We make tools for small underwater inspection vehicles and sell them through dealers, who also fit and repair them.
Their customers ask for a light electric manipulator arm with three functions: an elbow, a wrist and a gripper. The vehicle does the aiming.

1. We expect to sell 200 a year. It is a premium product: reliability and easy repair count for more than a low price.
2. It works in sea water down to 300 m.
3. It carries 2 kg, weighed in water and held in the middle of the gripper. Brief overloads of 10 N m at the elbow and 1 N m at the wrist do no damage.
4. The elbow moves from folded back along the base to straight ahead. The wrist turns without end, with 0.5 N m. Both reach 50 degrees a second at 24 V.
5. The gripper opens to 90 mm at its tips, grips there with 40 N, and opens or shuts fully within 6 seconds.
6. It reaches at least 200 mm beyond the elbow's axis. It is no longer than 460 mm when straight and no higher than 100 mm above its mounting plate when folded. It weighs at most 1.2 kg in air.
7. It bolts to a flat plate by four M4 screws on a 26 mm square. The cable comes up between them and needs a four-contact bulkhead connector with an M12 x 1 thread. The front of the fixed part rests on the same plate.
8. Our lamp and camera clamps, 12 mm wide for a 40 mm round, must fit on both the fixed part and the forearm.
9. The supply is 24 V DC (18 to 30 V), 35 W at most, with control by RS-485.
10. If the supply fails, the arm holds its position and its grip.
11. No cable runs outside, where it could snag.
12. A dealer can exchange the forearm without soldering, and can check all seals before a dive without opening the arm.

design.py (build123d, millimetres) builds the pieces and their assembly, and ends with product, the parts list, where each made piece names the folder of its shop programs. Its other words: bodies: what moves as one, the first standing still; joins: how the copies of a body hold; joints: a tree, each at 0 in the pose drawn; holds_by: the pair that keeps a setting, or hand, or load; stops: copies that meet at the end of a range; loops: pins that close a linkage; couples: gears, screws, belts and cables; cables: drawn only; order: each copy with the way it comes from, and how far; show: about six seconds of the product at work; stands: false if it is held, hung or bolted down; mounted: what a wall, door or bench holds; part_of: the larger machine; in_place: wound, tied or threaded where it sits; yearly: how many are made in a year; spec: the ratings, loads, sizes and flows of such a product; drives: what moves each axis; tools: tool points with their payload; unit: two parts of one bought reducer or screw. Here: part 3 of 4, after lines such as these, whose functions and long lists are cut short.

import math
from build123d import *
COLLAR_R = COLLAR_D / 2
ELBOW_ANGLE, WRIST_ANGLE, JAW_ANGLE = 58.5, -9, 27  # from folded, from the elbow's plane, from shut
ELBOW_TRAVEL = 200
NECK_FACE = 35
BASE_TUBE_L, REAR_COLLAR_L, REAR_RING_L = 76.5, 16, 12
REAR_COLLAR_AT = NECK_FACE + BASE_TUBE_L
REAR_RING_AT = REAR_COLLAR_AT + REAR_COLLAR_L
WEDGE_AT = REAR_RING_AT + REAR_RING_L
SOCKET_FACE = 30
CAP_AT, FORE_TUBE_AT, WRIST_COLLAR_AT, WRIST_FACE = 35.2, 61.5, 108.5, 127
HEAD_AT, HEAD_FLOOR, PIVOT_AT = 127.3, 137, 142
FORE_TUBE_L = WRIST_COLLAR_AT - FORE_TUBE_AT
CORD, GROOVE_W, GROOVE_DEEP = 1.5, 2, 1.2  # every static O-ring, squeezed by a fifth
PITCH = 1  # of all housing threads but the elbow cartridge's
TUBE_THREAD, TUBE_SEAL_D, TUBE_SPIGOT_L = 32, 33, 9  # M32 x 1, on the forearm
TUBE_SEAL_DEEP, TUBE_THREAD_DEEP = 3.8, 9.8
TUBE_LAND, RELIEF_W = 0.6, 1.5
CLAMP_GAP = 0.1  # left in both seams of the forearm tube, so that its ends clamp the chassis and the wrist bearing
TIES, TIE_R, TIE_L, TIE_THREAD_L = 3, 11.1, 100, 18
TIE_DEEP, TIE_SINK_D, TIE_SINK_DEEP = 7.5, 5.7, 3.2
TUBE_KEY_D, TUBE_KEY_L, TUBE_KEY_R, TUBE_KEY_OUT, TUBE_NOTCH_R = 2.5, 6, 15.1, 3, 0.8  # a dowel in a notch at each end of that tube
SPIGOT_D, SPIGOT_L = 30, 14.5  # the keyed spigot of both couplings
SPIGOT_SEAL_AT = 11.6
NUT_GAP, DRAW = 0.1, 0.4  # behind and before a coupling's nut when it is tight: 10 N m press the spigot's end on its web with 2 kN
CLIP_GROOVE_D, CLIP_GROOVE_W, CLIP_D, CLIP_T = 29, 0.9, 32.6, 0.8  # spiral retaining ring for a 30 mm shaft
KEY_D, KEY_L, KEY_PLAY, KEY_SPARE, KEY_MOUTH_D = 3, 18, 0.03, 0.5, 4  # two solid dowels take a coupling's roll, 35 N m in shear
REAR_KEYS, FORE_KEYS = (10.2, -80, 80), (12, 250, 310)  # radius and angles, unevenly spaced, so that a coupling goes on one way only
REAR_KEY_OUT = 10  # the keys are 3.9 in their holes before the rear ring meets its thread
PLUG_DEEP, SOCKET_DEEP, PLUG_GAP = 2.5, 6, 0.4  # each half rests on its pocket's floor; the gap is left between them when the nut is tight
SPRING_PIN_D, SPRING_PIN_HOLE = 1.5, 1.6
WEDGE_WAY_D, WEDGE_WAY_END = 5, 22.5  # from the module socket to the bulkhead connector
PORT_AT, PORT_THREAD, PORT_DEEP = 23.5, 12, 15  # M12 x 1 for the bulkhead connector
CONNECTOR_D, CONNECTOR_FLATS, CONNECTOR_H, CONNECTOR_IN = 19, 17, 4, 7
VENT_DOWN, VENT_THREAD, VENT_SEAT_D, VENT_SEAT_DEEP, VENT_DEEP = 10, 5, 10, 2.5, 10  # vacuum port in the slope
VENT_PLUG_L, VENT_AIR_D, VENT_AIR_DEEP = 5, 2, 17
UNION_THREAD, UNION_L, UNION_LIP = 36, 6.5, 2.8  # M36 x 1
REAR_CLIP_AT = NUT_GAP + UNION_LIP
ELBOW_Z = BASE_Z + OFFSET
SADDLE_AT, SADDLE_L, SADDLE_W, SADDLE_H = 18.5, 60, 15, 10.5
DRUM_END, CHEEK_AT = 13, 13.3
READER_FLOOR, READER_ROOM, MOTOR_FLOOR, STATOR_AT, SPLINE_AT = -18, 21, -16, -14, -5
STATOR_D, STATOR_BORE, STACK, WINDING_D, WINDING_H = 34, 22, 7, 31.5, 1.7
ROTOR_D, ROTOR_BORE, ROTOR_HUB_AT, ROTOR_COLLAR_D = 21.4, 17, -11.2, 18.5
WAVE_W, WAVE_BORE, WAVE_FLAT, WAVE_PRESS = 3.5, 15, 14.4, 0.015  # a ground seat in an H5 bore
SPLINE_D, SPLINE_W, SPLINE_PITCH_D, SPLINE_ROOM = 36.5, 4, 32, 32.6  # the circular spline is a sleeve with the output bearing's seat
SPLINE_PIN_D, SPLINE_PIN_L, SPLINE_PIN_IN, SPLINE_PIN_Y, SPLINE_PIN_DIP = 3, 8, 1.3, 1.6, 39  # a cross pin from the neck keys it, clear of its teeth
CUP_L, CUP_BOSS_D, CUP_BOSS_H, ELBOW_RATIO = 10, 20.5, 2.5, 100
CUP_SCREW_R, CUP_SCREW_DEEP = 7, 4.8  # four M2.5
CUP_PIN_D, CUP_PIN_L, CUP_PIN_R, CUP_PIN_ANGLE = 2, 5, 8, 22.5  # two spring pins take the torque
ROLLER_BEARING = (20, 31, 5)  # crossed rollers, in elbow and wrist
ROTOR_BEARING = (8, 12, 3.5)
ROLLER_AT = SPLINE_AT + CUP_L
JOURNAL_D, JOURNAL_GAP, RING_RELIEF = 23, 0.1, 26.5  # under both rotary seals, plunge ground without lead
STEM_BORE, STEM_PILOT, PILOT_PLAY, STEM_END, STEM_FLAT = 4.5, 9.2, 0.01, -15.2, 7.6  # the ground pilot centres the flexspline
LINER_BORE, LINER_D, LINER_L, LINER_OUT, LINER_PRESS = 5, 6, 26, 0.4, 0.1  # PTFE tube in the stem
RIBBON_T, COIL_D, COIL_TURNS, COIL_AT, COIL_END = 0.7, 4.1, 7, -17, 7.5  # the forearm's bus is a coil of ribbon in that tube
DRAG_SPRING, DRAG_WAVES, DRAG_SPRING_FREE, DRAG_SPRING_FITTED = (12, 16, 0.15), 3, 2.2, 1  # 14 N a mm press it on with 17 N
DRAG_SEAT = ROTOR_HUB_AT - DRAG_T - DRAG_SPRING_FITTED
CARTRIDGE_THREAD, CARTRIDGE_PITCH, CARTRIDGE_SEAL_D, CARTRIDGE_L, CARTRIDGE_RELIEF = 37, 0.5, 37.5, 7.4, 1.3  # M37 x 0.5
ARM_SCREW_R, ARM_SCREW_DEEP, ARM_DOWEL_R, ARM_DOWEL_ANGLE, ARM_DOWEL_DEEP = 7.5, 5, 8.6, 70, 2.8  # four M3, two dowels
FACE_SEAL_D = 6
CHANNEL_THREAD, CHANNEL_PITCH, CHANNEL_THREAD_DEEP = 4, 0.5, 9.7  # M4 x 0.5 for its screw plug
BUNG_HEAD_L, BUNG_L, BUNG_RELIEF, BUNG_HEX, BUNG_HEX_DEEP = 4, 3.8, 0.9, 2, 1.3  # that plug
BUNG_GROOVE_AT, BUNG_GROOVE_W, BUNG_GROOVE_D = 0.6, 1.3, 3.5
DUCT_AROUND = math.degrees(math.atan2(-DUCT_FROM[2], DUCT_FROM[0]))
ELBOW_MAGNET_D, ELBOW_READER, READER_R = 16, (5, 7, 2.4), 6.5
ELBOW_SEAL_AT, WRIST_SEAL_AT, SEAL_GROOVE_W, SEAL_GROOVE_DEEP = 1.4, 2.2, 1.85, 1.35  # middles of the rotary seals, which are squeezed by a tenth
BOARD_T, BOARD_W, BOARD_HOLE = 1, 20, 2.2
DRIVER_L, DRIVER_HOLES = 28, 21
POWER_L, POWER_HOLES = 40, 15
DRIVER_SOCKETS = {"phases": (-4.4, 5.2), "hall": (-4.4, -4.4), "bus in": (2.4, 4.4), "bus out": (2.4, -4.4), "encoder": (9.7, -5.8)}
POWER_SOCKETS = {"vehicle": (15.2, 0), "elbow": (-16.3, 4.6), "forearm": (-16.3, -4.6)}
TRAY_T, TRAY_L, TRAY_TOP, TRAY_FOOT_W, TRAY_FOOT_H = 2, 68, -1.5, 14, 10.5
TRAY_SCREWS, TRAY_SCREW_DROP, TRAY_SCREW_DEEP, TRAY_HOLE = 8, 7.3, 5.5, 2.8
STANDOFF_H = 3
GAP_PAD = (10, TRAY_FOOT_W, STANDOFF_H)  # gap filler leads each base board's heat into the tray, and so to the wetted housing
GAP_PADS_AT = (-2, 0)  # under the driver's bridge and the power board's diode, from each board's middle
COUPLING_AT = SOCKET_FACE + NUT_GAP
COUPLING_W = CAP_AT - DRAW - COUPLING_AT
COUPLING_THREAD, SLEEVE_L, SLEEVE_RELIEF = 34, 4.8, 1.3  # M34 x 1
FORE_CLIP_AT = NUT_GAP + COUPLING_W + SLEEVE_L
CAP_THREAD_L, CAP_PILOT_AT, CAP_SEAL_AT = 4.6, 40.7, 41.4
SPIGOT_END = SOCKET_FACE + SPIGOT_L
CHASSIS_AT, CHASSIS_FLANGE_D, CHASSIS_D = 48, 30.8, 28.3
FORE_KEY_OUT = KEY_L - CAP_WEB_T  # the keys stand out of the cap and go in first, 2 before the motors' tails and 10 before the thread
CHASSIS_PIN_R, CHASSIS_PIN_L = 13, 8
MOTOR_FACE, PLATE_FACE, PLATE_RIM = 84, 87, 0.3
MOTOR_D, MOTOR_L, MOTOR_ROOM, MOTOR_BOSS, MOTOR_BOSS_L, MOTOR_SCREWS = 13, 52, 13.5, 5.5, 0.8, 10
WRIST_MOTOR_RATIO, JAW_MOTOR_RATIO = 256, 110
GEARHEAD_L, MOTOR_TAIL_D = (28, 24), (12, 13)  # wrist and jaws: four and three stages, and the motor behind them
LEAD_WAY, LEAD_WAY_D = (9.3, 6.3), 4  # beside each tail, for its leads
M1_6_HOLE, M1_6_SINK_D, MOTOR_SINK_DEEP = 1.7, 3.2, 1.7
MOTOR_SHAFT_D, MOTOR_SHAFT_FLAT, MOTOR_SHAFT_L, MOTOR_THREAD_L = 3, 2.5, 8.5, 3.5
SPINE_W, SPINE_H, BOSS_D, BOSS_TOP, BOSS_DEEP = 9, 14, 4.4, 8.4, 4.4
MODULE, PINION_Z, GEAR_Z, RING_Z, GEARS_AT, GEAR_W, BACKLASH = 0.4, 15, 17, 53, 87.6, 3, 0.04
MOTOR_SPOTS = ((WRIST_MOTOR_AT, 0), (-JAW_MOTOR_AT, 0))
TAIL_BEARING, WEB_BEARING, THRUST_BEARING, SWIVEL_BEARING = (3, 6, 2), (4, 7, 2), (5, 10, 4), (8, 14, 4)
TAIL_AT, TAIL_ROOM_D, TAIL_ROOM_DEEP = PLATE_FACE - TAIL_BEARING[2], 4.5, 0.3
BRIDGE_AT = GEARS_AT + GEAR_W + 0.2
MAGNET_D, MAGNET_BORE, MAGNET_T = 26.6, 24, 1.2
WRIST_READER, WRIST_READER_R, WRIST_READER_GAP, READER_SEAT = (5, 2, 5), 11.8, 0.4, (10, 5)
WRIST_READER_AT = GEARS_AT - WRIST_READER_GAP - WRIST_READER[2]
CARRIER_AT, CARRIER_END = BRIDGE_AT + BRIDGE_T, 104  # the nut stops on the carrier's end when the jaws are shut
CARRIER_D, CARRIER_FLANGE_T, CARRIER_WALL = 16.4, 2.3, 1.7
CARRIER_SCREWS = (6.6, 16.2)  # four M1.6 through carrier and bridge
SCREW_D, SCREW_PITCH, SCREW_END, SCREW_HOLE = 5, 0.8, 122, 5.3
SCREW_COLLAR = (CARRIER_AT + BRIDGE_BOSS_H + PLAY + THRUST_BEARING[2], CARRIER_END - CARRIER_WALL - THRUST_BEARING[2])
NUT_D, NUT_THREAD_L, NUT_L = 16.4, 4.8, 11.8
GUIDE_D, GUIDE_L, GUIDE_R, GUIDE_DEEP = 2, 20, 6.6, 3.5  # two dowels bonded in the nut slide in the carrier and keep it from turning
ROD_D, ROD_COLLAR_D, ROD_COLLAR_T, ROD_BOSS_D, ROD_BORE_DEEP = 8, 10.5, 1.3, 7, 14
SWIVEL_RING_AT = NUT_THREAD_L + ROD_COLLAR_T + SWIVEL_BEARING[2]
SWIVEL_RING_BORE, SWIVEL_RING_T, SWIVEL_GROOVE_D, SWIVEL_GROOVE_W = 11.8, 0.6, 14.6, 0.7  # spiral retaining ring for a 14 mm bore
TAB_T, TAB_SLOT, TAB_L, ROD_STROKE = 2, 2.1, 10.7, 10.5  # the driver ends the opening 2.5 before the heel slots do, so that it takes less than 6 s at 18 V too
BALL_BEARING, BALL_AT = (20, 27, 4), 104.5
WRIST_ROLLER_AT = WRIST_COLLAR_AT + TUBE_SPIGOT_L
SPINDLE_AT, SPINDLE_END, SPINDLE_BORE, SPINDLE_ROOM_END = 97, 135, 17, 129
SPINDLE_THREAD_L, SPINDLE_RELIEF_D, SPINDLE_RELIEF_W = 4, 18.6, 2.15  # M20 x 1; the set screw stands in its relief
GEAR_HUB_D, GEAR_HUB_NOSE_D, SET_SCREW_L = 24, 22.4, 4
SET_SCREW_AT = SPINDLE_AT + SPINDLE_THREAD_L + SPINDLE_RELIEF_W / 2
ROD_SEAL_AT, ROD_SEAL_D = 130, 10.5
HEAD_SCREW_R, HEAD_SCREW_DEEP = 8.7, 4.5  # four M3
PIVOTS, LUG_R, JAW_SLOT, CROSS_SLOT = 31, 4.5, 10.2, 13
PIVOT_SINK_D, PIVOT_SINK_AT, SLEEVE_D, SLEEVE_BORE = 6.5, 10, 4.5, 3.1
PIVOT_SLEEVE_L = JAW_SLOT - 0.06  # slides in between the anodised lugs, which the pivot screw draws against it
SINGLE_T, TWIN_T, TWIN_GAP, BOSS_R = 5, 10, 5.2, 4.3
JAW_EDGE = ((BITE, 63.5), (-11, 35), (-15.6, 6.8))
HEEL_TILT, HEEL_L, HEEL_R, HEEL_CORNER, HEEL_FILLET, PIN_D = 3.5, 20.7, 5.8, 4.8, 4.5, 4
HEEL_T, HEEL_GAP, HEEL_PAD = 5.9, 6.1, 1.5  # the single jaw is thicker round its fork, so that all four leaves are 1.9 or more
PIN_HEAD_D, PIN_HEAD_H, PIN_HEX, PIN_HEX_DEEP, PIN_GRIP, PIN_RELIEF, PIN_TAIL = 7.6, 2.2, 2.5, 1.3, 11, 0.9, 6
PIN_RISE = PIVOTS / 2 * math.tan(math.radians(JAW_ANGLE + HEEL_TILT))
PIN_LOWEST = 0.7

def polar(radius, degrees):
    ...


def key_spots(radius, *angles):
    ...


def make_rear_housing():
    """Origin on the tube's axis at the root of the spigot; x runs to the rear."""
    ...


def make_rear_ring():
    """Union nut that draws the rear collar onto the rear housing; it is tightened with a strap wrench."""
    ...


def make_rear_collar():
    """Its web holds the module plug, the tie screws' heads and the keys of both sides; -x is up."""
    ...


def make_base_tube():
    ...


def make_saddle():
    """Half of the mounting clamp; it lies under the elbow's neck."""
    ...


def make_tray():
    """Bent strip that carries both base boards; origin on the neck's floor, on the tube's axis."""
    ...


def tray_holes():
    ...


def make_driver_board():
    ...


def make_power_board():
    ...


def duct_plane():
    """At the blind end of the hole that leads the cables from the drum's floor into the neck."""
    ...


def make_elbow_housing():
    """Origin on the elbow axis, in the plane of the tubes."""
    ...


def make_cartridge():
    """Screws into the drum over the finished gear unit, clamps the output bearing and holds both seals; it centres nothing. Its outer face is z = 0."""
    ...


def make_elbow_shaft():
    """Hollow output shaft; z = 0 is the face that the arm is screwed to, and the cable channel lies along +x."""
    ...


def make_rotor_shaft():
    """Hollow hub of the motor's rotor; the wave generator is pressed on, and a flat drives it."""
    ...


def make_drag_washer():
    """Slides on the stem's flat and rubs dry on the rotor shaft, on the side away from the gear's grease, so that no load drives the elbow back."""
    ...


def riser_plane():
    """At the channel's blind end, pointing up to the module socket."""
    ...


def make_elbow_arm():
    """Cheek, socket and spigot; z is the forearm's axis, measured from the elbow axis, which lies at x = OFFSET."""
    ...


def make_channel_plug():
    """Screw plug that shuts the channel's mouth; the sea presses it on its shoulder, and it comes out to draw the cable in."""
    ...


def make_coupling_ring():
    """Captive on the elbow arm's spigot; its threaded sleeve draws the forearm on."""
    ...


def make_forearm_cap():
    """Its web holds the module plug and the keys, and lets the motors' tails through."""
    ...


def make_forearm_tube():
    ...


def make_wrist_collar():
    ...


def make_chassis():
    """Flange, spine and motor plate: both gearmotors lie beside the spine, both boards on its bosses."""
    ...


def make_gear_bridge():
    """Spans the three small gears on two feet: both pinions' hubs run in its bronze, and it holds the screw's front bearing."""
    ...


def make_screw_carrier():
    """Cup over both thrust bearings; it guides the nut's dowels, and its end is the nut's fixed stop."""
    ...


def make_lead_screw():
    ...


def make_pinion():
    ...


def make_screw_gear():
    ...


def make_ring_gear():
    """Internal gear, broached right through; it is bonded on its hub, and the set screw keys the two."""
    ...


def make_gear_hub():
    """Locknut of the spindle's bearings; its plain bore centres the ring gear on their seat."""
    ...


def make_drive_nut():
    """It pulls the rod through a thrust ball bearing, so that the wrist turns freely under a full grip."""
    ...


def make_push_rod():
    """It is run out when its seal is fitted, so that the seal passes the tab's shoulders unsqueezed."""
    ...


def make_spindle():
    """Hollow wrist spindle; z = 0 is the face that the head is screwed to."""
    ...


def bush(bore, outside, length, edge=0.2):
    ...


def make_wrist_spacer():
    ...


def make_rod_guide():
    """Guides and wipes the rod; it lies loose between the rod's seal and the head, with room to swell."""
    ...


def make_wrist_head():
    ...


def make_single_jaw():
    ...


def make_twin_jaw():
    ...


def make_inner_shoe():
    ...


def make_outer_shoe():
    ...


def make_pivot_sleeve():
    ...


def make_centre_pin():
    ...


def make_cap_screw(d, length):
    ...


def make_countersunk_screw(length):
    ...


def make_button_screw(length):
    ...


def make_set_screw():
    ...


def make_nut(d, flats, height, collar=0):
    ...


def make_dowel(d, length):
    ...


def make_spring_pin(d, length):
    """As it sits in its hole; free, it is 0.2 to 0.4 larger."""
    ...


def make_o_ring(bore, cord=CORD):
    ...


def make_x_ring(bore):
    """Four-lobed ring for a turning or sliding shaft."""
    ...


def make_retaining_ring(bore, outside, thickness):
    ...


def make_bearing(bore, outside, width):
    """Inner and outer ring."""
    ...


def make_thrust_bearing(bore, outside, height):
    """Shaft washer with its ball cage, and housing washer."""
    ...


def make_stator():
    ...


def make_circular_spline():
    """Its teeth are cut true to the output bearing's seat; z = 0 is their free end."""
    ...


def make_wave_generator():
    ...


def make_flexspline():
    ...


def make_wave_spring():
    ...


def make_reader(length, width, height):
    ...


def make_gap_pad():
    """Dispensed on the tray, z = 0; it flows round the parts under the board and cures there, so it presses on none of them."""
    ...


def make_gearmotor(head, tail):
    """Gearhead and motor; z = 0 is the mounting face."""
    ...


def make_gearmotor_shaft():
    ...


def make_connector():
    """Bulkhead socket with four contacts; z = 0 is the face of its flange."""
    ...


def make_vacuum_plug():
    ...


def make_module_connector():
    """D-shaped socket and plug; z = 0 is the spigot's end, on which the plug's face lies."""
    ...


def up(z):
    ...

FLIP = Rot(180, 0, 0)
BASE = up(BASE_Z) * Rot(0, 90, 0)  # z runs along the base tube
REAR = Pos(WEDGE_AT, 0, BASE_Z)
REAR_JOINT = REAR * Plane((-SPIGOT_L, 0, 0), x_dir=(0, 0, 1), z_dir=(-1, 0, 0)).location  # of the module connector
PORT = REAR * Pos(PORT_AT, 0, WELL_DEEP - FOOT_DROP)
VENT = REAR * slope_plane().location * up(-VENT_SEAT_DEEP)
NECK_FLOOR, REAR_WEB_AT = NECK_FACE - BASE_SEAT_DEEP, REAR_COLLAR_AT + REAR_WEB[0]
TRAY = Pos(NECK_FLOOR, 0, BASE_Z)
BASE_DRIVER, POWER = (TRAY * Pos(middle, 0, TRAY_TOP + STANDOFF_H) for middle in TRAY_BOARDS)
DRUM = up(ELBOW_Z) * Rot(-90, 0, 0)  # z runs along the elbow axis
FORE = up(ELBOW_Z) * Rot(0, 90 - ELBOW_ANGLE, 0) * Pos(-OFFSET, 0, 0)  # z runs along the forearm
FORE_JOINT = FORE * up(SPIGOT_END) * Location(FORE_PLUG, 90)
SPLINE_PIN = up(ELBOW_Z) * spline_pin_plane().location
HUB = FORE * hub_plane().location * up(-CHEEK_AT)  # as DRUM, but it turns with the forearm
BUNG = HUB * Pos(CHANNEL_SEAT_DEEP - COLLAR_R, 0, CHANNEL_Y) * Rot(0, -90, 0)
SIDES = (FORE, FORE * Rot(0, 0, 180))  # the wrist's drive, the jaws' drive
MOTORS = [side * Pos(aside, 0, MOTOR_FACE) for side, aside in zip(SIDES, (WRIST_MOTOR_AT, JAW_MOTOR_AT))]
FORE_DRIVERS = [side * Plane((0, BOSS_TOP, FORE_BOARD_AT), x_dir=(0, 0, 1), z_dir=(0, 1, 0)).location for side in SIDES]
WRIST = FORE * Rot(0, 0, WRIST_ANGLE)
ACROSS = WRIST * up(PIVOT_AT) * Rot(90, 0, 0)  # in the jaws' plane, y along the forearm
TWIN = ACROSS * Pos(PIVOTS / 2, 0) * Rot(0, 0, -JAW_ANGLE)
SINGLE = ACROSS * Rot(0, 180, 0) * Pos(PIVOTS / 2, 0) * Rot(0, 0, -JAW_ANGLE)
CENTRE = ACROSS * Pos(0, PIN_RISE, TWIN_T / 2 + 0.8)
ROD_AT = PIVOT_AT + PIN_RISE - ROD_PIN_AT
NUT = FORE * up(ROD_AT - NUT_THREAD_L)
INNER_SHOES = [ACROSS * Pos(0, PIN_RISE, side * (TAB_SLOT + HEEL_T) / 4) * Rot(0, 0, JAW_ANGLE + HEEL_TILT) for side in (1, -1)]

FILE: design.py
OUTER_SHOES = [ACROSS * Pos(0, PIN_RISE, side * (HEEL_GAP + TWIN_T) / 4) * Rot(0, 0, -JAW_ANGLE - HEEL_TILT) for side in (1, -1)]
TUBE_SEAL_AT, SPIGOT_SEAL = TUBE_LAND + GROOVE_W / 2, SPIGOT_SEAL_AT + GROOVE_W / 2

if __name__ == "__main__":
    driver_board, pinion, pivot_sleeve = make_driver_board(), make_pinion(), make_pivot_sleeve()
    tube_ring, shaft_ring, retaining_ring = make_o_ring(TUBE_SEAL_D - 2 * GROOVE_DEEP), make_x_ring(JOURNAL_D), make_retaining_ring(CLIP_GROOVE_D, CLIP_D, CLIP_T)
    key_pin, tube_key, guide_pin, dowel = make_dowel(KEY_D, KEY_L), make_dowel(TUBE_KEY_D, TUBE_KEY_L), make_dowel(GUIDE_D, GUIDE_L), make_dowel(2, 5)
    cup_pin = make_spring_pin(CUP_PIN_D, CUP_PIN_L)
    inner_shoe, outer_shoe = make_inner_shoe(), make_outer_shoe()
    m1_6x4, m2x4, m2x6, m2_5x5 = make_cap_screw(1.6, 4), make_cap_screw(2, 4), make_cap_screw(2, 6), make_cap_screw(2.5, 5)
    carrier_screw, cup_screw, tie_screw = make_cap_screw(1.6, 12), make_cap_screw(2.5, 6), make_cap_screw(3, TIE_L)
    arm_screw, head_screw, pivot_screw = make_countersunk_screw(10), make_countersunk_screw(5), make_button_screw(20)
    standoff, gap_pad = bush(BOARD_HOLE, 4, STANDOFF_H), make_gap_pad()
    roller_inner, roller_outer = make_bearing(*ROLLER_BEARING)
    rotor_inner, rotor_outer = make_bearing(*ROTOR_BEARING)
    ball_inner, ball_outer = make_bearing(*BALL_BEARING)
    tail_inner, tail_outer = make_bearing(*TAIL_BEARING)
    web_inner, web_outer = make_bearing(*WEB_BEARING)
    thrust_race, thrust_seat = make_thrust_bearing(*THRUST_BEARING)
    swivel_race, swivel_seat = make_thrust_bearing(*SWIVEL_BEARING)
    wrist_motor, jaw_motor = map(make_gearmotor, GEARHEAD_L, MOTOR_TAIL_D)
    motor_shaft = make_gearmotor_shaft()
    module_socket, module_plug = make_module_connector()
    rotor_seats = (ROTOR_HUB_AT, SPLINE_AT + WAVE_W - ROTOR_BEARING[2])
    thrust_seats = (FORE * up(SCREW_COLLAR[0] - THRUST_BEARING[2]), FORE * up(SCREW_COLLAR[1] + THRUST_BEARING[2]) * FLIP)
    tail_seats = [FORE * Pos(*spot, TAIL_AT) for spot in ((0, 0), *MOTOR_SPOTS)]
    rear_keys = [BASE * Rot(0, 0, 180) * Pos(spot) * up(WEDGE_AT - SPIGOT_L - REAR_KEY_OUT) for spot in key_spots(*REAR_KEYS)]
    fore_keys = [FORE * Pos(spot) * up(SPIGOT_END - FORE_KEY_OUT) for spot in key_spots(*FORE_KEYS)]
    tube_seals = (BASE * up(NECK_FACE - TUBE_SEAL_AT), BASE * up(REAR_COLLAR_AT + TUBE_SEAL_AT), FORE * up(FORE_TUBE_AT - TUBE_SEAL_AT), FORE * up(WRIST_COLLAR_AT + TUBE_SEAL_AT))
    assembly = Compound(children=[
        up(ELBOW_Z) * make_elbow_housing(),  # Elbow housing-1
        BASE * up(NECK_FACE) * make_base_tube(),  # Base tube-1
        BASE * up(REAR_COLLAR_AT) * make_rear_collar(),  # Rear collar-1
        BASE * up(REAR_RING_AT + DRAW) * make_rear_ring(),  # Rear ring-1
        REAR * make_rear_housing(),  # Rear housing-1
        Pos(SADDLE_AT, 0, 0) * make_saddle(),  # Saddle-1
        *[place * tube_ring for place in tube_seals],  # Tube O-ring
        BASE * up(WEDGE_AT - SPIGOT_SEAL) * make_o_ring(SPIGOT_D - 2 * CORD),  # Spigot O-ring-1
        BASE * up(WEDGE_AT - REAR_CLIP_AT - CLIP_T) * retaining_ring,  # Retaining ring-1
        *[place * key_pin for place in (*rear_keys, *fore_keys)],  # Key pin
        *[BASE * Pos(TUBE_KEY_R, 0, x) * tube_key for x in (NECK_FLOOR + TUBE_KEY_OUT - TUBE_KEY_L, REAR_WEB_AT - TUBE_KEY_OUT)],  # Tube key
        *[BASE * up(WEDGE_AT - SPIGOT_L - TIE_SINK_DEEP) * place * tie_screw for place in PolarLocations(TIE_R, TIES, 180)],  # Tie screw
        REAR_JOINT * module_socket,  # Module socket-1
        REAR_JOINT * module_plug,  # Module plug-1
        PORT * make_connector(),  # Bulkhead connector-1
        PORT * up(-0.25) * make_o_ring(PORT_THREAD, 1),  # Connector O-ring-1
        VENT * make_vacuum_plug(),  # Vacuum plug-1
        VENT * up(0.25) * make_o_ring(VENT_THREAD, 1),  # Vacuum plug O-ring-1
        TRAY * make_tray(),  # Board tray-1
        *[TRAY * Pos(TRAY_T, side * TRAY_SCREWS / 2, TRAY_TOP - TRAY_SCREW_DROP) * Rot(0, 90, 0) * m2_5x5 for side in (-1, 1)],  # Tray screw
        *[TRAY * Pos(x, 0, TRAY_TOP) * standoff for x in tray_holes()],  # Board spacer
        *[place * Pos(x, 0, -STANDOFF_H) * gap_pad for place, x in zip((BASE_DRIVER, POWER), GAP_PADS_AT)],  # Thermal pad
        *[TRAY * Pos(x, 0, TRAY_TOP + STANDOFF_H + BOARD_T) * m2x6 for x in tray_holes()],  # Base board screw
        POWER * make_power_board(),  # Power board-1
        *[place * driver_board for place in (BASE_DRIVER, *FORE_DRIVERS)],  # Driver board

        DRUM * Rot(0, 0, 180 + DUCT_AROUND) * Pos(READER_R, 0, READER_FLOOR) * make_reader(*ELBOW_READER),  # Elbow encoder reader-1
        HUB * up(STEM_END) * bush(ROTOR_BEARING[0] + 0.03, ELBOW_MAGNET_D, DRAG_SEAT - STEM_END),  # Elbow encoder ring-1
        HUB * up(DRAG_SEAT) * make_wave_spring(),  # Drag spring-1
        HUB * up(ROTOR_HUB_AT) * make_drag_washer(),  # Drag washer-1
        DRUM * up(STATOR_AT) * make_stator(),  # Elbow stator-1
        DRUM * up(STATOR_AT) * bush(ROTOR_BORE, ROTOR_D, STACK),  # Elbow rotor-1
        DRUM * up(ROTOR_HUB_AT) * make_rotor_shaft(),  # Rotor shaft-1
        *[HUB * up(y) * rotor_inner for y in rotor_seats],  # Rotor bearing inner
        *[DRUM * up(y) * rotor_outer for y in rotor_seats],  # Rotor bearing outer
        DRUM * up(SPLINE_AT) * make_wave_generator(),  # Wave generator-1
        DRUM * up(SPLINE_AT) * Rot(0, 0, SPLINE_PIN_DIP) * make_circular_spline(),  # Circular spline-1
        SPLINE_PIN * make_dowel(SPLINE_PIN_D, SPLINE_PIN_L),  # Spline pin-1
        HUB * up(SPLINE_AT) * make_flexspline(),  # Flexspline-1
        *[HUB * up(ROLLER_AT - CUP_BOSS_H) * place * FLIP * cup_screw for place in PolarLocations(CUP_SCREW_R, 4)],  # Flexspline screw
        *[HUB * up(ROLLER_AT - CUP_BOSS_H) * place * cup_pin for place in PolarLocations(CUP_PIN_R, 2, CUP_PIN_ANGLE)],  # Flexspline pin
        *[place * roller_inner for place in (HUB * up(ROLLER_AT), WRIST * up(WRIST_ROLLER_AT))],  # Crossed roller inner
        *[place * roller_outer for place in (DRUM * up(ROLLER_AT), FORE * up(WRIST_ROLLER_AT))],  # Crossed roller outer
        DRUM * up(DRUM_END) * make_cartridge(),  # Elbow cartridge-1
        DRUM * up(DRUM_END - TUBE_SEAL_AT) * make_o_ring(CARTRIDGE_SEAL_D - 2 * CORD),  # Cartridge O-ring-1
        *[place * shaft_ring for place in (DRUM * up(DRUM_END - ELBOW_SEAL_AT), FORE * up(WRIST_FACE - WRIST_SEAL_AT))],  # Rotary seal
        HUB * up(CHEEK_AT) * make_elbow_shaft(),  # Elbow shaft-1
        HUB * up(STEM_END - LINER_OUT) * bush(LINER_BORE, LINER_D, LINER_L, 0.15),  # Cable liner-1
        HUB * up(CHEEK_AT - GROOVE_DEEP + CORD / 2) * make_o_ring(FACE_SEAL_D),  # Hub O-ring-1
        *[HUB * up(CHEEK_AT - ARM_DOWEL_DEEP + 0.5) * place * dowel for place in PolarLocations(ARM_DOWEL_R, 2, ARM_DOWEL_ANGLE)],  # Arm dowel
        FORE * make_elbow_arm(),  # Elbow arm-1
        *[HUB * up(COLLAR_R) * place * arm_screw for place in PolarLocations(ARM_SCREW_R, 4, 45)],  # Arm screw
        BUNG * make_channel_plug(),  # Channel plug-1
        BUNG * up(BUNG_GROOVE_AT + BUNG_GROOVE_W / 2) * make_o_ring(BUNG_GROOVE_D, 1),  # Channel O-ring-1
        FORE_JOINT * module_socket,  # Module socket-2
        FORE_JOINT * module_plug,  # Module plug-2
        FORE * up(COUPLING_AT) * make_coupling_ring(),  # Coupling ring-1
        FORE * up(SOCKET_FACE + FORE_CLIP_AT) * retaining_ring,  # Retaining ring-2
        FORE * up(CAP_SEAL_AT + GROOVE_W / 2) * make_o_ring(SPIGOT_D - 0.5),  # Cap O-ring-1
        FORE * up(CAP_AT) * make_forearm_cap(),  # Forearm cap-1
        FORE * up(FORE_TUBE_AT) * make_forearm_tube(),  # Forearm tube-1
        FORE * up(WRIST_COLLAR_AT) * make_wrist_collar(),  # Wrist collar-1
        FORE * up(CHASSIS_AT) * make_chassis(),  # Chassis-1
        FORE * Pos(0, -CHASSIS_PIN_R, SPIGOT_END) * make_spring_pin(SPRING_PIN_D, CHASSIS_PIN_L),  # Chassis pin-1
        MOTORS[0] * wrist_motor,  # Wrist gearmotor-1
        MOTORS[0] * motor_shaft,  # Wrist gearmotor shaft-1
        MOTORS[1] * jaw_motor,  # Jaw gearmotor-1
        MOTORS[1] * motor_shaft,  # Jaw gearmotor shaft-1
        *[place * Pos(0, side * MOTOR_SCREWS / 2, PLATE_FACE - MOTOR_FACE - MOTOR_SINK_DEEP) * m1_6x4 for place in MOTORS for side in (-1, 1)],  # Motor screw
        *[place * up(GEARS_AT - MOTOR_FACE) * pinion for place in MOTORS],  # Pinion
        *[place * Pos(side * DRIVER_HOLES / 2, 0, BOARD_T) * m2x4 for place in FORE_DRIVERS for side in (-1, 1)],  # Forearm board screw
        FORE * Pos(0, WRIST_READER_R + WRIST_READER[1] / 2, WRIST_READER_AT) * make_reader(*WRIST_READER),  # Wrist encoder reader-1
        FORE * up(GEARS_AT) * bush(MAGNET_BORE, MAGNET_D, MAGNET_T, 0.1),  # Wrist encoder ring-1
        FORE * up(PLATE_FACE) * make_gear_bridge(),  # Gear bridge-1
        FORE * up(CARRIER_AT) * make_screw_carrier(),  # Screw carrier-1
        *[FORE * up(CARRIER_AT + CARRIER_FLANGE_T) * place * carrier_screw for place in GridLocations(*CARRIER_SCREWS, 2, 2)],  # Carrier screw
        SIDES[1] * up(SCREW_COLLAR[1]) * make_lead_screw(),  # Lead screw-1
        SIDES[1] * up(GEARS_AT) * make_screw_gear(),  # Screw gear-1
        *[place * tail_inner for place in tail_seats],  # Tail bearing inner
        *[place * tail_outer for place in tail_seats],  # Tail bearing outer
        FORE * up(BRIDGE_AT) * web_inner,  # Web bearing inner-1
        FORE * up(BRIDGE_AT) * web_outer,  # Web bearing outer-1
        *[place * thrust_race for place in thrust_seats],  # Thrust bearing race
        *[place * thrust_seat for place in thrust_seats],  # Thrust bearing seat
        NUT * make_drive_nut(),  # Drive nut-1
        *[NUT * up(GUIDE_DEEP - GUIDE_L) * place * guide_pin for place in PolarLocations(GUIDE_R, 2, 90)],  # Guide pin
        NUT * up(SWIVEL_RING_AT) * FLIP * swivel_race,  # Swivel race-1
        NUT * up(SWIVEL_RING_AT) * FLIP * swivel_seat,  # Swivel seat-1
        NUT * up(SWIVEL_RING_AT) * make_retaining_ring(SWIVEL_RING_BORE, SWIVEL_GROOVE_D, SWIVEL_RING_T),  # Swivel ring-1
        WRIST * up(ROD_AT) * make_push_rod(),  # Push rod-1
        WRIST * up(SPINDLE_END) * make_spindle(),  # Spindle-1
        FORE * up(GEARS_AT) * make_ring_gear(),  # Ring gear-1
        FORE * up(SPINDLE_AT) * make_gear_hub(),  # Gear hub-1
        FORE * Pos(SPINDLE_RELIEF_D / 2 + SET_SCREW_L, 0, SET_SCREW_AT) * Rot(0, 90, 0) * make_set_screw(),  # Set screw-1
        WRIST * up(BALL_AT) * ball_inner,  # Spindle bearing inner-1
        FORE * up(BALL_AT) * ball_outer,  # Spindle bearing outer-1
        WRIST * up(BALL_AT + BALL_BEARING[2]) * make_wrist_spacer(),  # Wrist spacer-1
        WRIST * up(ROD_SEAL_AT + GROOVE_W / 2) * make_x_ring(ROD_D),  # Rod seal-1
        WRIST * up(ROD_SEAL_AT + GROOVE_W) * make_rod_guide(),  # Rod guide-1
        WRIST * up(HEAD_AT) * make_wrist_head(),  # Wrist head-1
        *[WRIST * up(HEAD_FLOOR) * place * head_screw for place in PolarLocations(HEAD_SCREW_R, 4)],  # Head screw
        SINGLE * make_single_jaw(),  # Single jaw-1
        TWIN * make_twin_jaw(),  # Twin jaw-1
        *[place * inner_shoe for place in INNER_SHOES],  # Inner shoe
        *[place * outer_shoe for place in OUTER_SHOES],  # Outer shoe
        *[ACROSS * Pos(side * PIVOTS / 2, 0, -PIVOT_SLEEVE_L / 2) * pivot_sleeve for side in (-1, 1)],  # Pivot sleeve
        *[ACROSS * Pos(side * PIVOTS / 2, 0, PIVOT_SINK_AT) * pivot_screw for side in (-1, 1)],  # Pivot screw
        CENTRE * make_centre_pin(),  # Centre pin-1
        CENTRE * up(-0.8) * bush(4.3, 9, 0.8, 0.05),  # Pin washer-1
        CENTRE * up(-PIN_GRIP - 0.5) * bush(3.2, 7, 0.5, 0.05),  # Nut washer-1
        CENTRE * up(-PIN_GRIP - 0.5) * FLIP * make_nut(3, 5.5, 2.4, 4),  # Pin nut-1
    ])


# ================================================================ the product
def at(frame, x=0, y=0, z=0):
    return [round(v, 3) for v in (frame * Pos(x, y, z)).position]


def way(frame, x=0, y=0, z=0):
    return [round(v, 5) for v in ((frame * Pos(x, y, z)).position - frame.position).normalized()]


def each(name, first, last):
    return [f"{name}-{k}" for k in range(first, last + 1)]


def one(*names):
    return [f"{name}-1" for name in names]


def thread(male, d, pitch, start, end):
    """A thread about z, or between two points."""
    ends = [[0, 0, v] if isinstance(v, (int, float)) else list(v) for v in (start, end)]
    return {"male": male, "d": d, "pitch": pitch, "from": ends[0], "to": ends[1]}


def made(name, material, finish, *threads):
    return {name: {"folder": name.lower().replace(" ", "_"), "material": material, "finish": finish, **({"threads": list(threads)} if threads else {})}}


def bought(names, what, material=None, finish=None, grams=None, **more):
    """One entry for each part of a bought unit; names and grams are then tuples."""
    parts = zip(names, grams) if isinstance(names, tuple) else [(names, grams)]
    return {name: {key: value for key, value in {"bought": what, "material": material, "finish": finish, "grams": weight, **more}.items() if value} for name, weight in parts}


def put(copies, frame, x=0, y=0, z=0, travel=40):
    return {"put": [copies] if isinstance(copies, str) else copies, "from": way(frame, x, y, z), "travel": travel}


def group(name, first, *steps):
    return {"group": name, "steps": [{"put": [first]}, *steps]}


def lead(d, finish, *stations):
    """A cable through stations (body, frame, point, heading)."""
    return {"d": d, "finish": f"{finish} plastic", "through": [[body, at(frame, *point), way(frame, *heading)] for body, frame, point, heading in stations]}


def on_board(body, board_frame, socket, heading):
    return body, board_frame, (*socket, BOARD_T + 1), heading


def through_duct(x, y, *alongs):
    """Stations in the duct, from the neck toward the drum; x is across it, y toward the closed face."""
    return [("base", up(ELBOW_Z) * duct_plane().location, (x, y, along), (0, 0, -1)) for along in alongs]


def inlet(colour, across):
    """Plus, minus or the twisted data pair: from the bulkhead connector to the rear socket, and from its plug to the power board.

    The second lead's loop lets it be plugged into the board while the collar is still off the tube.
    """
    loop = [("base", BASE, (*tuple(polar(7.5 + across, angle))[:2], REAR_WEB_AT - back), (*tuple(polar(1, angle + 90))[:2], -fall)) for angle, back, fall in ((-90, 7.5, 0.6), (0, 8, 0.1), (90, 8.5, 0.6))]
    return [lead(1.3, colour, ("base", PORT, (0, across, CONNECTOR_IN), (0, 0, 1)), ("base", REAR, (WEDGE_WAY_END - 7, across, -0.5), (-1, 0, 0)),
                 ("base", REAR_JOINT, (0, across, -SOCKET_DEEP), (0, 0, 1))),
            lead(1.3, colour, ("base", REAR_JOINT, (0, -across, PLUG_DEEP), (0, 0, 1)), ("base", BASE, (-0.8, -0.5 - across, REAR_WEB_AT), (-0.6, -0.6, -1)), *loop,
                 ("base", POWER, (POWER_L / 2 - 1, 2 * across, BOARD_T + 1), (-1, 0, 0)), on_board("base", POWER, (POWER_SOCKETS["vehicle"][0], 2 * across), (-1, 0, 0)))]


def coil():
    """Stations of the ribbon in the elbow's stem, from the drum's floor upward; it is tied down at both ends, and winds tighter or looser as the joint turns."""
    end = (INWARD.inverse() * HUB).orientation.Z + 30
    sweep, steps = 360 * COIL_TURNS + (end + 90) % 360 - 180, 4 * COIL_TURNS
    slope = (COIL_END - COIL_AT) / math.radians(sweep) / (COIL_D / 2)
    turn = lambda body, k: (body, INWARD * Rot(0, 0, 90 + sweep * k / steps), (COIL_D / 2, 0, COIL_AT + (COIL_END - COIL_AT) * k / steps), (0, 1, slope))
    return [turn("base" if k < steps / 2 else "forearm", k) for k in range(steps + 1)]


def bus_lead(way_up, board_frame, socket, *start):
    """From the module plug through a window to one forearm driver."""
    top = BOSS_TOP + BOARD_T
    stations = (((3.6, way_up * 10.3, CHASSIS_AT + 4.5), (0, 0.15 * way_up, 1)), ((3.4, way_up * (top + 2.4), 60), (0, 0, 1)))
    return lead(RIBBON_T, "grey", *[("forearm", FORE, *station) for station in (*start, *stations)], on_board("forearm", board_frame, DRIVER_SOCKETS[socket], (1, 0.1 * way_up, -0.3)))


def motor_leads(side, spot, tail, board_frame):
    """Phases and Hall sensors of one forearm drive; they leave the side of its motor's rear cap and are taped along it."""
    rear, window = MOTOR_FACE - MOTOR_L + 1, CHASSIS_AT + 4.5
    cables = []
    for d, colour, socket, aside, *onward in ((1.2, "red", "phases", 0.3, ((6.1, 9.8, window), (-0.6, 0.5, 1))),
                                              (1, "white", "hall", -1, ((5, 9.2, window), (-0.7, 0.6, 1)), ((0, 12.3, 57.5), (-1, 0, 0.9)))):
        beside = Vector(LEAD_WAY) + (aside, 0.6)
        out = (beside - (abs(spot[0]), 0)).normalized()
        stations = [(beside - out * (abs(beside - (abs(spot[0]), 0)) - tail / 2) + (0, 0, rear), out * 0.5 + (0, 0, 1)), *[(beside + (0, 0, z), (0, 0, 1)) for z in (rear + 5, SPIGOT_END + 2)], *onward]
        cables.append(lead(d, colour, *[("forearm", side, *station) for station in stations], on_board("forearm", board_frame, DRIVER_SOCKETS[socket], (1, 0, -0.1))))
    return cables


WORLD = Location()
INWARD = DRUM * Rot(0, 0, DUCT_AROUND)  # x points from the elbow axis to the duct
RISER = FORE * riser_plane().location
ALUMINIUM, STAINLESS, FREE_STAINLESS, BRONZE = "aluminium 6061-T6", "stainless steel 316", "stainless steel 303", "phosphor bronze"
SCREW_STEEL, GEAR_STEEL = "alloy steel 42CrMo4", "case-hardening steel 16MnCr5"
BLACK, BRIGHT = "black anodised aluminium", "stainless steel"
LAMINATE = "phenolic laminate"
# No catalogue set of this torque goes into a 40 mm drum, so the gear maker cuts this one to order. It is the short cup size 14 (pitch circle 35.6, 5.4 N m
# rated at 2000 rpm, 19 N m peak) scaled to a pitch circle of 32, which leaves 0.73 of its torques: 4.95 N m at the elbow's 1000 rpm. Bonded in the drum, its
# circular spline gives 0.022 mm to 1 kN on both lobes, where the scaled catalogue ring gives 0.033. Teeth, flexspline and wave generator all centre on the
# output bearing, to 0.01 mm, and are meshed on the bench, the wave generator last
REDUCER = f"strain wave reducer, short cup component set cut to order, pitch circle {SPLINE_PITCH_D}, {ELBOW_RATIO} to 1, 3.93 N m rated at 2000 rpm, 13.8 N m peak, wave generator's bore ground to {WAVE_BORE} H5"
GEARMOTORS = {name: f"brushless planetary gear motor {MOTOR_D} x {MOTOR_L}, motor {tail} x {MOTOR_L - head}, 24 V, {rating}, Hall sensors, side leads" for name, head, tail, rating in zip(
    ("Wrist gearmotor", "Jaw gearmotor"), GEARHEAD_L, MOTOR_TAIL_D,
    (f"{WRIST_MOTOR_RATIO} to 1, 40 rpm, 0.3 N m rated, 0.45 N m peak at 0.3 A", f"{JAW_MOTOR_RATIO} to 1, 215 rpm, 0.24 N m rated, 0.35 N m peak at 0.6 A"))}
MOTOR_THREADS = [thread(False, 1.6, 0.35, (0, side * MOTOR_SCREWS / 2, 0), (0, side * MOTOR_SCREWS / 2, -MOTOR_THREAD_L)) for side in (-1, 1)]
TUBE_THREADS = (TUBE_SEAL_DEEP + PITCH / 2, TUBE_THREAD_DEEP)
SPIGOT_THREAD = 2 * TUBE_LAND + GROOVE_W + RELIEF_W
ROD_RANGE = [round(PIN_LOWEST - PIN_RISE, 3), round(PIN_LOWEST + ROD_STROKE - PIN_RISE, 3)]
ALONG, PIN_AXIS = way(FORE, z=1), way(ACROSS, z=1)
SHOES = [(f"{name} {k}", jaw_body, frame) for name, jaw_body, frames in (("inner shoe", "single jaw", INNER_SHOES), ("outer shoe", "twin jaw", OUTER_SHOES)) for k, frame in enumerate(frames, 1)]

product = {
    "name": "Three-function underwater manipulator arm",
    "yearly": 200,
    "pieces": {
        **made("Rear housing", ALUMINIUM, BLACK),
        **made("Rear ring", ALUMINIUM, BLACK, thread(False, UNION_THREAD, PITCH, 0, UNION_L + 0.6)),
        **made("Rear collar", ALUMINIUM, BLACK, thread(True, UNION_THREAD, PITCH, REAR_COLLAR_L + RELIEF_W, REAR_COLLAR_L + UNION_L)),
        **made("Base tube", ALUMINIUM, BLACK),
        **made("Saddle", ALUMINIUM, BLACK),
        **made("Board tray", "aluminium 5052-H32", "aluminium"),
        **made("Power board", "FR4", "green"),
        **made("Driver board", "FR4", "green"),
        **made("Elbow housing", ALUMINIUM, BLACK, thread(False, CARTRIDGE_THREAD, CARTRIDGE_PITCH, (0, DRUM_END - TUBE_SEAL_DEEP, 0), (0, ROLLER_AT, 0))),
        **made("Elbow cartridge", ALUMINIUM, BLACK, thread(True, CARTRIDGE_THREAD, CARTRIDGE_PITCH, -2 * TUBE_LAND - GROOVE_W - CARTRIDGE_RELIEF, -CARTRIDGE_L)),
        **made("Elbow shaft", STAINLESS, BRIGHT),
        **made("Rotor shaft", FREE_STAINLESS, BRIGHT),
        **made("Drag washer", LAMINATE, "brown plastic"),
        **made("Elbow arm", ALUMINIUM, BLACK),
        **made("Channel plug", STAINLESS, BRIGHT, thread(True, CHANNEL_THREAD, CHANNEL_PITCH, -BUNG_RELIEF, -BUNG_L)),
        **made("Coupling ring", ALUMINIUM, BLACK, thread(True, COUPLING_THREAD, PITCH, COUPLING_W + SLEEVE_RELIEF, COUPLING_W + SLEEVE_L)),
        **made("Forearm cap", ALUMINIUM, BLACK, thread(False, COUPLING_THREAD, PITCH, 0, CAP_THREAD_L), thread(False, TUBE_THREAD, PITCH, *[FORE_TUBE_AT - CLAMP_GAP - CAP_AT - deep for deep in TUBE_THREADS])),
        **made("Forearm tube", ALUMINIUM, BLACK, thread(True, TUBE_THREAD, PITCH, -SPIGOT_THREAD, -TUBE_SPIGOT_L),
               thread(True, TUBE_THREAD, PITCH, FORE_TUBE_L + SPIGOT_THREAD, FORE_TUBE_L + TUBE_SPIGOT_L)),
        **made("Wrist collar", ALUMINIUM, BLACK, thread(False, TUBE_THREAD, PITCH, *[CLAMP_GAP + deep for deep in TUBE_THREADS])),
        **made("Chassis", ALUMINIUM, "aluminium"),
        **made("Gear bridge", BRONZE, "bronze"),
        **made("Screw carrier", SCREW_STEEL, "nickel"),
        **made("Lead screw", SCREW_STEEL, "nickel", thread(True, SCREW_D, SCREW_PITCH, THRUST_BEARING[2] + 0.5, SCREW_END - SCREW_COLLAR[1])),
        **made("Pinion", GEAR_STEEL, "steel"),
        **made("Screw gear", GEAR_STEEL, "steel"),
        **made("Ring gear", GEAR_STEEL, "steel"),
        **made("Gear hub", FREE_STAINLESS, BRIGHT, thread(False, BALL_BEARING[0], PITCH, 0, SPINDLE_THREAD_L)),
        **made("Drive nut", BRONZE, "bronze", thread(False, SCREW_D, SCREW_PITCH, 0, NUT_THREAD_L)),
        **made("Push rod", STAINLESS, BRIGHT),
        **made("Spindle", STAINLESS, BRIGHT, thread(True, BALL_BEARING[0], PITCH, SPINDLE_AT - SPINDLE_END, SPINDLE_AT + SPINDLE_THREAD_L - SPINDLE_END)),
        **made("Wrist spacer", ALUMINIUM, "aluminium"),
        **made("Rod guide", "acetal (POM)", "black plastic"),
        **made("Wrist head", ALUMINIUM, BLACK),
        **made("Single jaw", ALUMINIUM, BLACK),
        **made("Twin jaw", ALUMINIUM, BLACK),
        **made("Inner shoe", LAMINATE, "black plastic"),
        **made("Outer shoe", LAMINATE, "black plastic"),
        **made("Pivot sleeve", STAINLESS, BRIGHT),
        **made("Centre pin", STAINLESS, BRIGHT, thread(True, 3, 0.5, -PIN_GRIP - PIN_RELIEF, -PIN_GRIP - PIN_TAIL)),
        **bought(("Elbow stator", "Elbow rotor"), f"frameless torque motor {STATOR_D} x {STACK}, bore {ROTOR_BORE}, 24 V, 9.6 ohm, 0.12 N m rated, 0.2 N m peak at 1.6 A, Hall sensors",
                 "laminated silicon steel and copper", "copper", (30, 7)),
        **bought(("Circular spline", "Wave generator"), REDUCER, "alloy steel", "bright steel", (24, 11)),
        **bought("Flexspline", REDUCER, "alloy steel", "bright steel", 8, flexible=True),
        **bought("Wrist gearmotor", GEARMOTORS["Wrist gearmotor"], "stainless steel", "steel", 35, threads=MOTOR_THREADS),
        **bought("Wrist gearmotor shaft", GEARMOTORS["Wrist gearmotor"], "stainless steel", "steel", 0.8),
        **bought("Jaw gearmotor", GEARMOTORS["Jaw gearmotor"], "stainless steel", "steel", 35, threads=MOTOR_THREADS),
        **bought("Jaw gearmotor shaft", GEARMOTORS["Jaw gearmotor"], "stainless steel", "steel", 0.8),
        **bought(("Crossed roller inner", "Crossed roller outer"), "crossed roller bearing 20 x 31 x 5, 2.3 kN", "bearing steel", "ground steel", (6, 9)),
        **bought(("Rotor bearing inner", "Rotor bearing outer"), "ball bearing MR128 ZZ, 8 x 12 x 3.5", "bearing steel", "ground steel", (0.4, 0.6)),
        **bought(("Spindle bearing inner", "Spindle bearing outer"), "ball bearing 6704 ZZ, 20 x 27 x 4", "bearing steel", "ground steel", (2.4, 3.5)),
        **bought(("Tail bearing inner", "Tail bearing outer"), "ball bearing MR63, 3 x 6 x 2", "bearing steel", "ground steel", (0.1, 0.15)),
        **bought(("Web bearing inner", "Web bearing outer"), "ball bearing MR74, 4 x 7 x 2", "bearing steel", "ground steel", (0.1, 0.2)),
        **bought(("Thrust bearing race", "Thrust bearing seat"), "thrust ball bearing F5-10M, 5 x 10 x 4, 0.95 kN", "bearing steel", "ground steel", (0.8, 0.4)),
        **bought(("Swivel race", "Swivel seat"), "thrust ball bearing F8-14M, 8 x 14 x 4, 1.9 kN", "bearing steel", "ground steel", (1.4, 0.9)),
        **bought("Elbow encoder ring", "diametric magnet ring 16 x 8 on a steel back", "neodymium", "nickel", 2),
        **bought("Wrist encoder ring", "diametric magnet ring 26.6 x 24 x 1.2", "neodymium", "nickel", 0.9),
        **bought("Elbow encoder reader", "off-axis magnetic encoder reader 5 x 7, absolute 12 bit, 3.3 V, PWM", "epoxy", "black plastic", 0.2),
        **bought("Wrist encoder reader", "off-axis magnetic encoder reader 5 x 5, absolute 12 bit, 3.3 V, PWM", "epoxy", "black plastic", 0.1),
        **bought("Bulkhead connector", "underwater bulkhead connector M12 x 1, 4 contacts, 5 A, 300 m", STAINLESS, BRIGHT, 7, threads=[thread(True, PORT_THREAD, PITCH, 0, CONNECTOR_IN)]),
        **bought("Vacuum plug", "sealing screw plug M5 x 5", STAINLESS, BRIGHT, 2, threads=[thread(True, VENT_THREAD, 0.8, 0, -VENT_PLUG_L)]),
        **bought("Module socket", "vented D-shaped socket 11 x 6, 4 floating contacts, 5 A", "PBT", "black plastic", 0.6),
        **bought("Module plug", "vented D-shaped plug 11 x 6, 4 contacts, 5 A", "PBT", "black plastic", 0.5),
        **bought("Rotary seal", "X-ring 23 x 1.5", "rubber NBR", "black rubber", 0.2),
        **bought("Rod seal", "X-ring 8 x 1.5", "rubber NBR", "black rubber", 0.1),
        **bought("Retaining ring", "spiral retaining ring for a 30 mm shaft, 0.8 thick, sea water grade", STAINLESS, BRIGHT, 1, flexible=True),
        **bought("Swivel ring", "spiral retaining ring for a 14 mm bore, 0.6 thick", "spring steel", "steel", 0.3, flexible=True),
        **bought("Tie screw", f"extra long socket cap screw M3 x {TIE_L}, A4-70", STAINLESS, BRIGHT, 6, threads=[thread(True, 3, 0.5, TIE_THREAD_L - TIE_L, -TIE_L)]),
        **bought("Guide pin", "hardened dowel pin ISO 8734 2 x 20", "bearing steel", "ground steel", 0.5),
        **bought("Drag spring", f"wave spring washer 12 x 16 x 0.15, {DRAG_WAVES} waves, free height {DRAG_SPRING_FREE}, 17 N at {DRAG_SPRING_FITTED} mm", "spring steel", "steel", 0.1, flexible=True),
        **bought("Cable liner", f"PTFE tube {LINER_D} x {LINER_BORE}, {LINER_L} long", "PTFE", "white plastic", 0.5),
        **bought("Flexspline pin", "slotted spring pin ISO 8752 2 x 5", "spring steel", "steel", 0.08, flexible=True),
        **bought("Chassis pin", "slotted spring pin ISO 8752 1.5 x 8", "spring steel", "steel", 0.07, flexible=True),
        **bought("Board spacer", "round spacer M2 x 3, bore 2.2, outside 4, nylon", "pa6", "natural white nylon", 0.03),
        **bought("Thermal pad", "thermal pad {} x {} x {} of two-part gap filler, cured in place, 3 W/mK, insulating".format(*GAP_PAD), "silicone", "grey rubber", 1.2),
        **{name: {"bought": f"ORING {size}", "material": "rubber NBR"} for name, size in (
            ("Tube O-ring", "30x1.5"), ("Spigot O-ring", "27x1.5"), ("Cap O-ring", "29.5x1.5"), ("Cartridge O-ring", "34.5x1.5"), ("Hub O-ring", "6x1.5"), ("Connector O-ring", "12x1"),
            ("Vacuum plug O-ring", "5x1"), ("Channel O-ring", "3.5x1"))},

        **{name: {"bought": standard, "material": STAINLESS, "finish": BRIGHT} for name, standard in (
            ("Tray screw", "ISO4762 M2.5x5"), ("Flexspline screw", "ISO4762 M2.5x6"), ("Base board screw", "ISO4762 M2x6"), ("Carrier screw", "ISO4762 M1.6x12"),
            ("Forearm board screw", "ISO4762 M2x4"), ("Motor screw", "ISO4762 M1.6x4"), ("Arm screw", "ISO10642 M3x10"), ("Head screw", "ISO10642 M3x5"),
            ("Pivot screw", "ISO7380 M3x20"), ("Set screw", "ISO4026 M2x4"), ("Pin nut", "ISO10511 M3"), ("Pin washer", "ISO7089 M4"),
            ("Nut washer", "ISO7089 M3"), ("Arm dowel", "ISO2338 2x5"), ("Key pin", "ISO2338 3x18"), ("Spline pin", "ISO2338 3x8"), ("Tube key", "ISO2338 2.5x6"))},
    },
    "bodies": {
        "base": one("Elbow housing"),
        "elbow rotor": [*one("Rotor shaft", "Elbow rotor", "Wave generator"), *each("Rotor bearing outer", 1, 2)],
        "forearm": [*one("Elbow arm", "Elbow shaft", "Flexspline", "Crossed roller inner", "Elbow encoder ring", "Hub O-ring", "Channel plug", "Channel O-ring", "Coupling ring", "Wrist gearmotor", "Jaw gearmotor",
                         "Forearm cap", "Forearm tube", "Wrist collar", "Chassis", "Chassis pin", "Wrist encoder reader", "Gear bridge", "Screw carrier", "Web bearing outer", "Spindle bearing outer"),
                    *one("Cap O-ring", "Cable liner", "Drag washer", "Drag spring"), *each("Tail bearing outer", 1, 3), *each("Key pin", 3, 4),
                    "Module socket-2", "Module plug-2", "Retaining ring-2", "Crossed roller outer-2", "Rotary seal-2", *each("Tube O-ring", 3, 4), *each("Driver board", 2, 3),
                    *each("Rotor bearing inner", 1, 2), *each("Flexspline screw", 1, 4), *each("Arm dowel", 1, 2), *each("Arm screw", 1, 4), *each("Flexspline pin", 1, 2),
                    *each("Motor screw", 1, 4), *each("Forearm board screw", 1, 4), *each("Carrier screw", 1, 4), *each("Thrust bearing seat", 1, 2)],
        "wrist": [*one("Wrist head", "Spindle", "Ring gear", "Gear hub", "Set screw", "Wrist encoder ring", "Spindle bearing inner", "Wrist spacer", "Rod seal", "Rod guide"),
                  "Crossed roller inner-2", *each("Head screw", 1, 4), *each("Pivot sleeve", 1, 2), *each("Pivot screw", 1, 2)],
        "wrist pinion": [*one("Pinion", "Wrist gearmotor shaft"), "Tail bearing inner-2"],
        "jaw pinion": ["Pinion-2", "Jaw gearmotor shaft-1", "Tail bearing inner-3"],
        "screw": [*one("Lead screw", "Screw gear", "Tail bearing inner", "Web bearing inner"), *each("Thrust bearing race", 1, 2)],
        "nut": [*one("Drive nut", "Swivel seat", "Swivel ring"), *each("Guide pin", 1, 2)],
        "rod": one("Push rod", "Swivel race", "Centre pin", "Pin washer", "Nut washer", "Pin nut"),
        "single jaw": one("Single jaw"),
        "twin jaw": one("Twin jaw"),
        **{f"{name.lower()} {k}": [f"{name}-{k}"] for name in ("Inner shoe", "Outer shoe") for k in (1, 2)},
    },
    # Every screw, the gear hub (6 N m) and the forearm tube's threads (15 N m) take removable threadlocker, which is not listed
    "joins": [
        *[[*pair, "glue"] for pair in (
            one("Elbow stator", "Elbow housing"), one("Elbow encoder reader", "Elbow housing"), one("Elbow rotor", "Rotor shaft"), one("Elbow encoder ring", "Elbow shaft"),
            one("Module socket", "Rear housing"), one("Module plug", "Rear collar"), ("Module socket-2", "Elbow arm-1"), ("Module plug-2", "Forearm cap-1"), one("Wrist encoder reader", "Chassis"),
            one("Wrist encoder ring", "Ring gear"), one("Screw gear", "Lead screw"), one("Pinion", "Wrist gearmotor shaft"), ("Pinion-2", "Jaw gearmotor shaft-1"),
            one("Circular spline", "Elbow housing"), one("Spline pin", "Elbow housing"), one("Ring gear", "Gear hub"), one("Web bearing outer", "Gear bridge"),
            *[(ring, "Chassis-1") for ring in each("Tail bearing outer", 1, 3)], *[(pin, "Drive nut-1") for pin in each("Guide pin", 1, 2)],
            *[(pad, "Board tray-1") for pad in each("Thermal pad", 1, 2)])],
        *[[*pair, "press"] for pair in (
            *[(pin, "Rear housing-1") for pin in each("Key pin", 1, 2)], *[(pin, "Forearm cap-1") for pin in each("Key pin", 3, 4)], one("Tube key", "Elbow housing"), ("Tube key-2", "Rear collar-1"),
            one("Chassis pin", "Chassis"), one("Wave generator", "Rotor shaft"), one("Cable liner", "Elbow shaft"), *[(pin, "Elbow shaft-1") for pin in each("Flexspline pin", 1, 2)])],
    ],
    "joints": [
        {"name": "elbow", "type": "hinge", "on": "base", "moves": "forearm", "at": at(DRUM, z=ROLLER_AT), "axis": [0, -1, 0], "range": [-ELBOW_ANGLE, ELBOW_TRAVEL - ELBOW_ANGLE]},
        {"name": "elbow rotor", "type": "hinge", "on": "forearm", "moves": "elbow rotor", "at": at(DRUM, z=ROTOR_HUB_AT), "axis": [0, -1, 0], "holds_by": one("Drag washer", "Rotor shaft")},
        {"name": "wrist", "type": "hinge", "on": "forearm", "moves": "wrist", "at": at(FORE, z=WRIST_ROLLER_AT), "axis": ALONG},
        {"name": "wrist pinion", "type": "hinge", "on": "forearm", "moves": "wrist pinion", "at": at(MOTORS[0]), "axis": ALONG},
        {"name": "jaw pinion", "type": "hinge", "on": "forearm", "moves": "jaw pinion", "at": at(MOTORS[1]), "axis": ALONG},
        {"name": "screw", "type": "hinge", "on": "forearm", "moves": "screw", "at": at(FORE, z=SCREW_COLLAR[1]), "axis": ALONG},
        {"name": "jaws", "type": "slide", "on": "forearm", "moves": "nut", "at": at(FORE, z=ROD_AT), "axis": ALONG, "range": ROD_RANGE},
        {"name": "rod", "type": "slide", "on": "wrist", "moves": "rod", "at": at(FORE, z=SPINDLE_END), "axis": ALONG},
        {"name": "single jaw", "type": "hinge", "on": "wrist", "moves": "single jaw", "at": at(SINGLE), "axis": PIN_AXIS},
        {"name": "twin jaw", "type": "hinge", "on": "wrist", "moves": "twin jaw", "at": at(TWIN), "axis": PIN_AXIS},
        *[{"name": name, "type": "slide", "on": jaw_body, "moves": name, "at": at(frame), "axis": way(frame, x=1)} for name, jaw_body, frame in SHOES],
    ],
    "stops": [{"joint": "jaws", "at": ROD_RANGE[0], "between": one("Drive nut", "Screw carrier")}],
    "loops": [
        {"between": ["nut", "rod"], "at": at(NUT, z=SWIVEL_RING_AT - SWIVEL_BEARING[2] / 2), "axis": ALONG},
        *[{"between": [name, "rod"], "at": at(frame), "axis": PIN_AXIS} for name, _, frame in SHOES],
    ],
    "couples": [
        {"follows": "elbow rotor", "drive": "elbow", "ratio": -ELBOW_RATIO - 1, "between": one("Wave generator", "Flexspline"), "unit": True},
        {"follows": "wrist pinion", "drive": "wrist", "ratio": RING_Z / PINION_Z, "between": one("Pinion", "Ring gear")},
        {"follows": "screw", "drive": "jaws", "ratio": -360 / SCREW_PITCH, "between": one("Lead screw", "Drive nut")},
        {"follows": "jaw pinion", "drive": "screw", "ratio": -GEAR_Z / PINION_Z, "between": ["Pinion-2", "Screw gear-1"]},
    ],
    "drives": [
        # payload and weight ask 3.9, the seal at 300 m 0.4, speeding up 0.4. The arm meets the drum's keel 9 degrees past its range.
        # With the supply cut the drag holds the joint: 3.9 N m turn the rotor back with 0.027 N m at most, and the washer holds 0.030 even at a friction of 0.25.
        {"joint": "elbow", "by": one("Elbow stator", "Elbow rotor"), "rated": 4.9, "peak": 10, "speed": 60},
        {"joint": "wrist", "by": one("Wrist gearmotor", "Wrist gearmotor shaft"), "rated": 0.6, "peak": 1, "speed": 60},
        # 0.24 N m x 17 / 15 on M5 x 0.8 give 510 N. The screw locks itself, so the count that the driver saves when the supply fails stays true.
        # At 300 m the sea adds 150 N to the grip, which heels, shoes and pin are sized for.
        # The driver limits the force, and finds a new zero with the empty jaws shut, where the nut stops on the carrier.
        {"joint": "jaws", "by": one("Jaw gearmotor", "Jaw gearmotor shaft"), "rated": 490, "peak": 600, "speed": 2.5},
    ],
    "tools": [{"on": "Wrist head-1", "at": at(FORE, z=PIVOT_AT + JAW_EDGE[1][1]), "payload_kg": 2}],
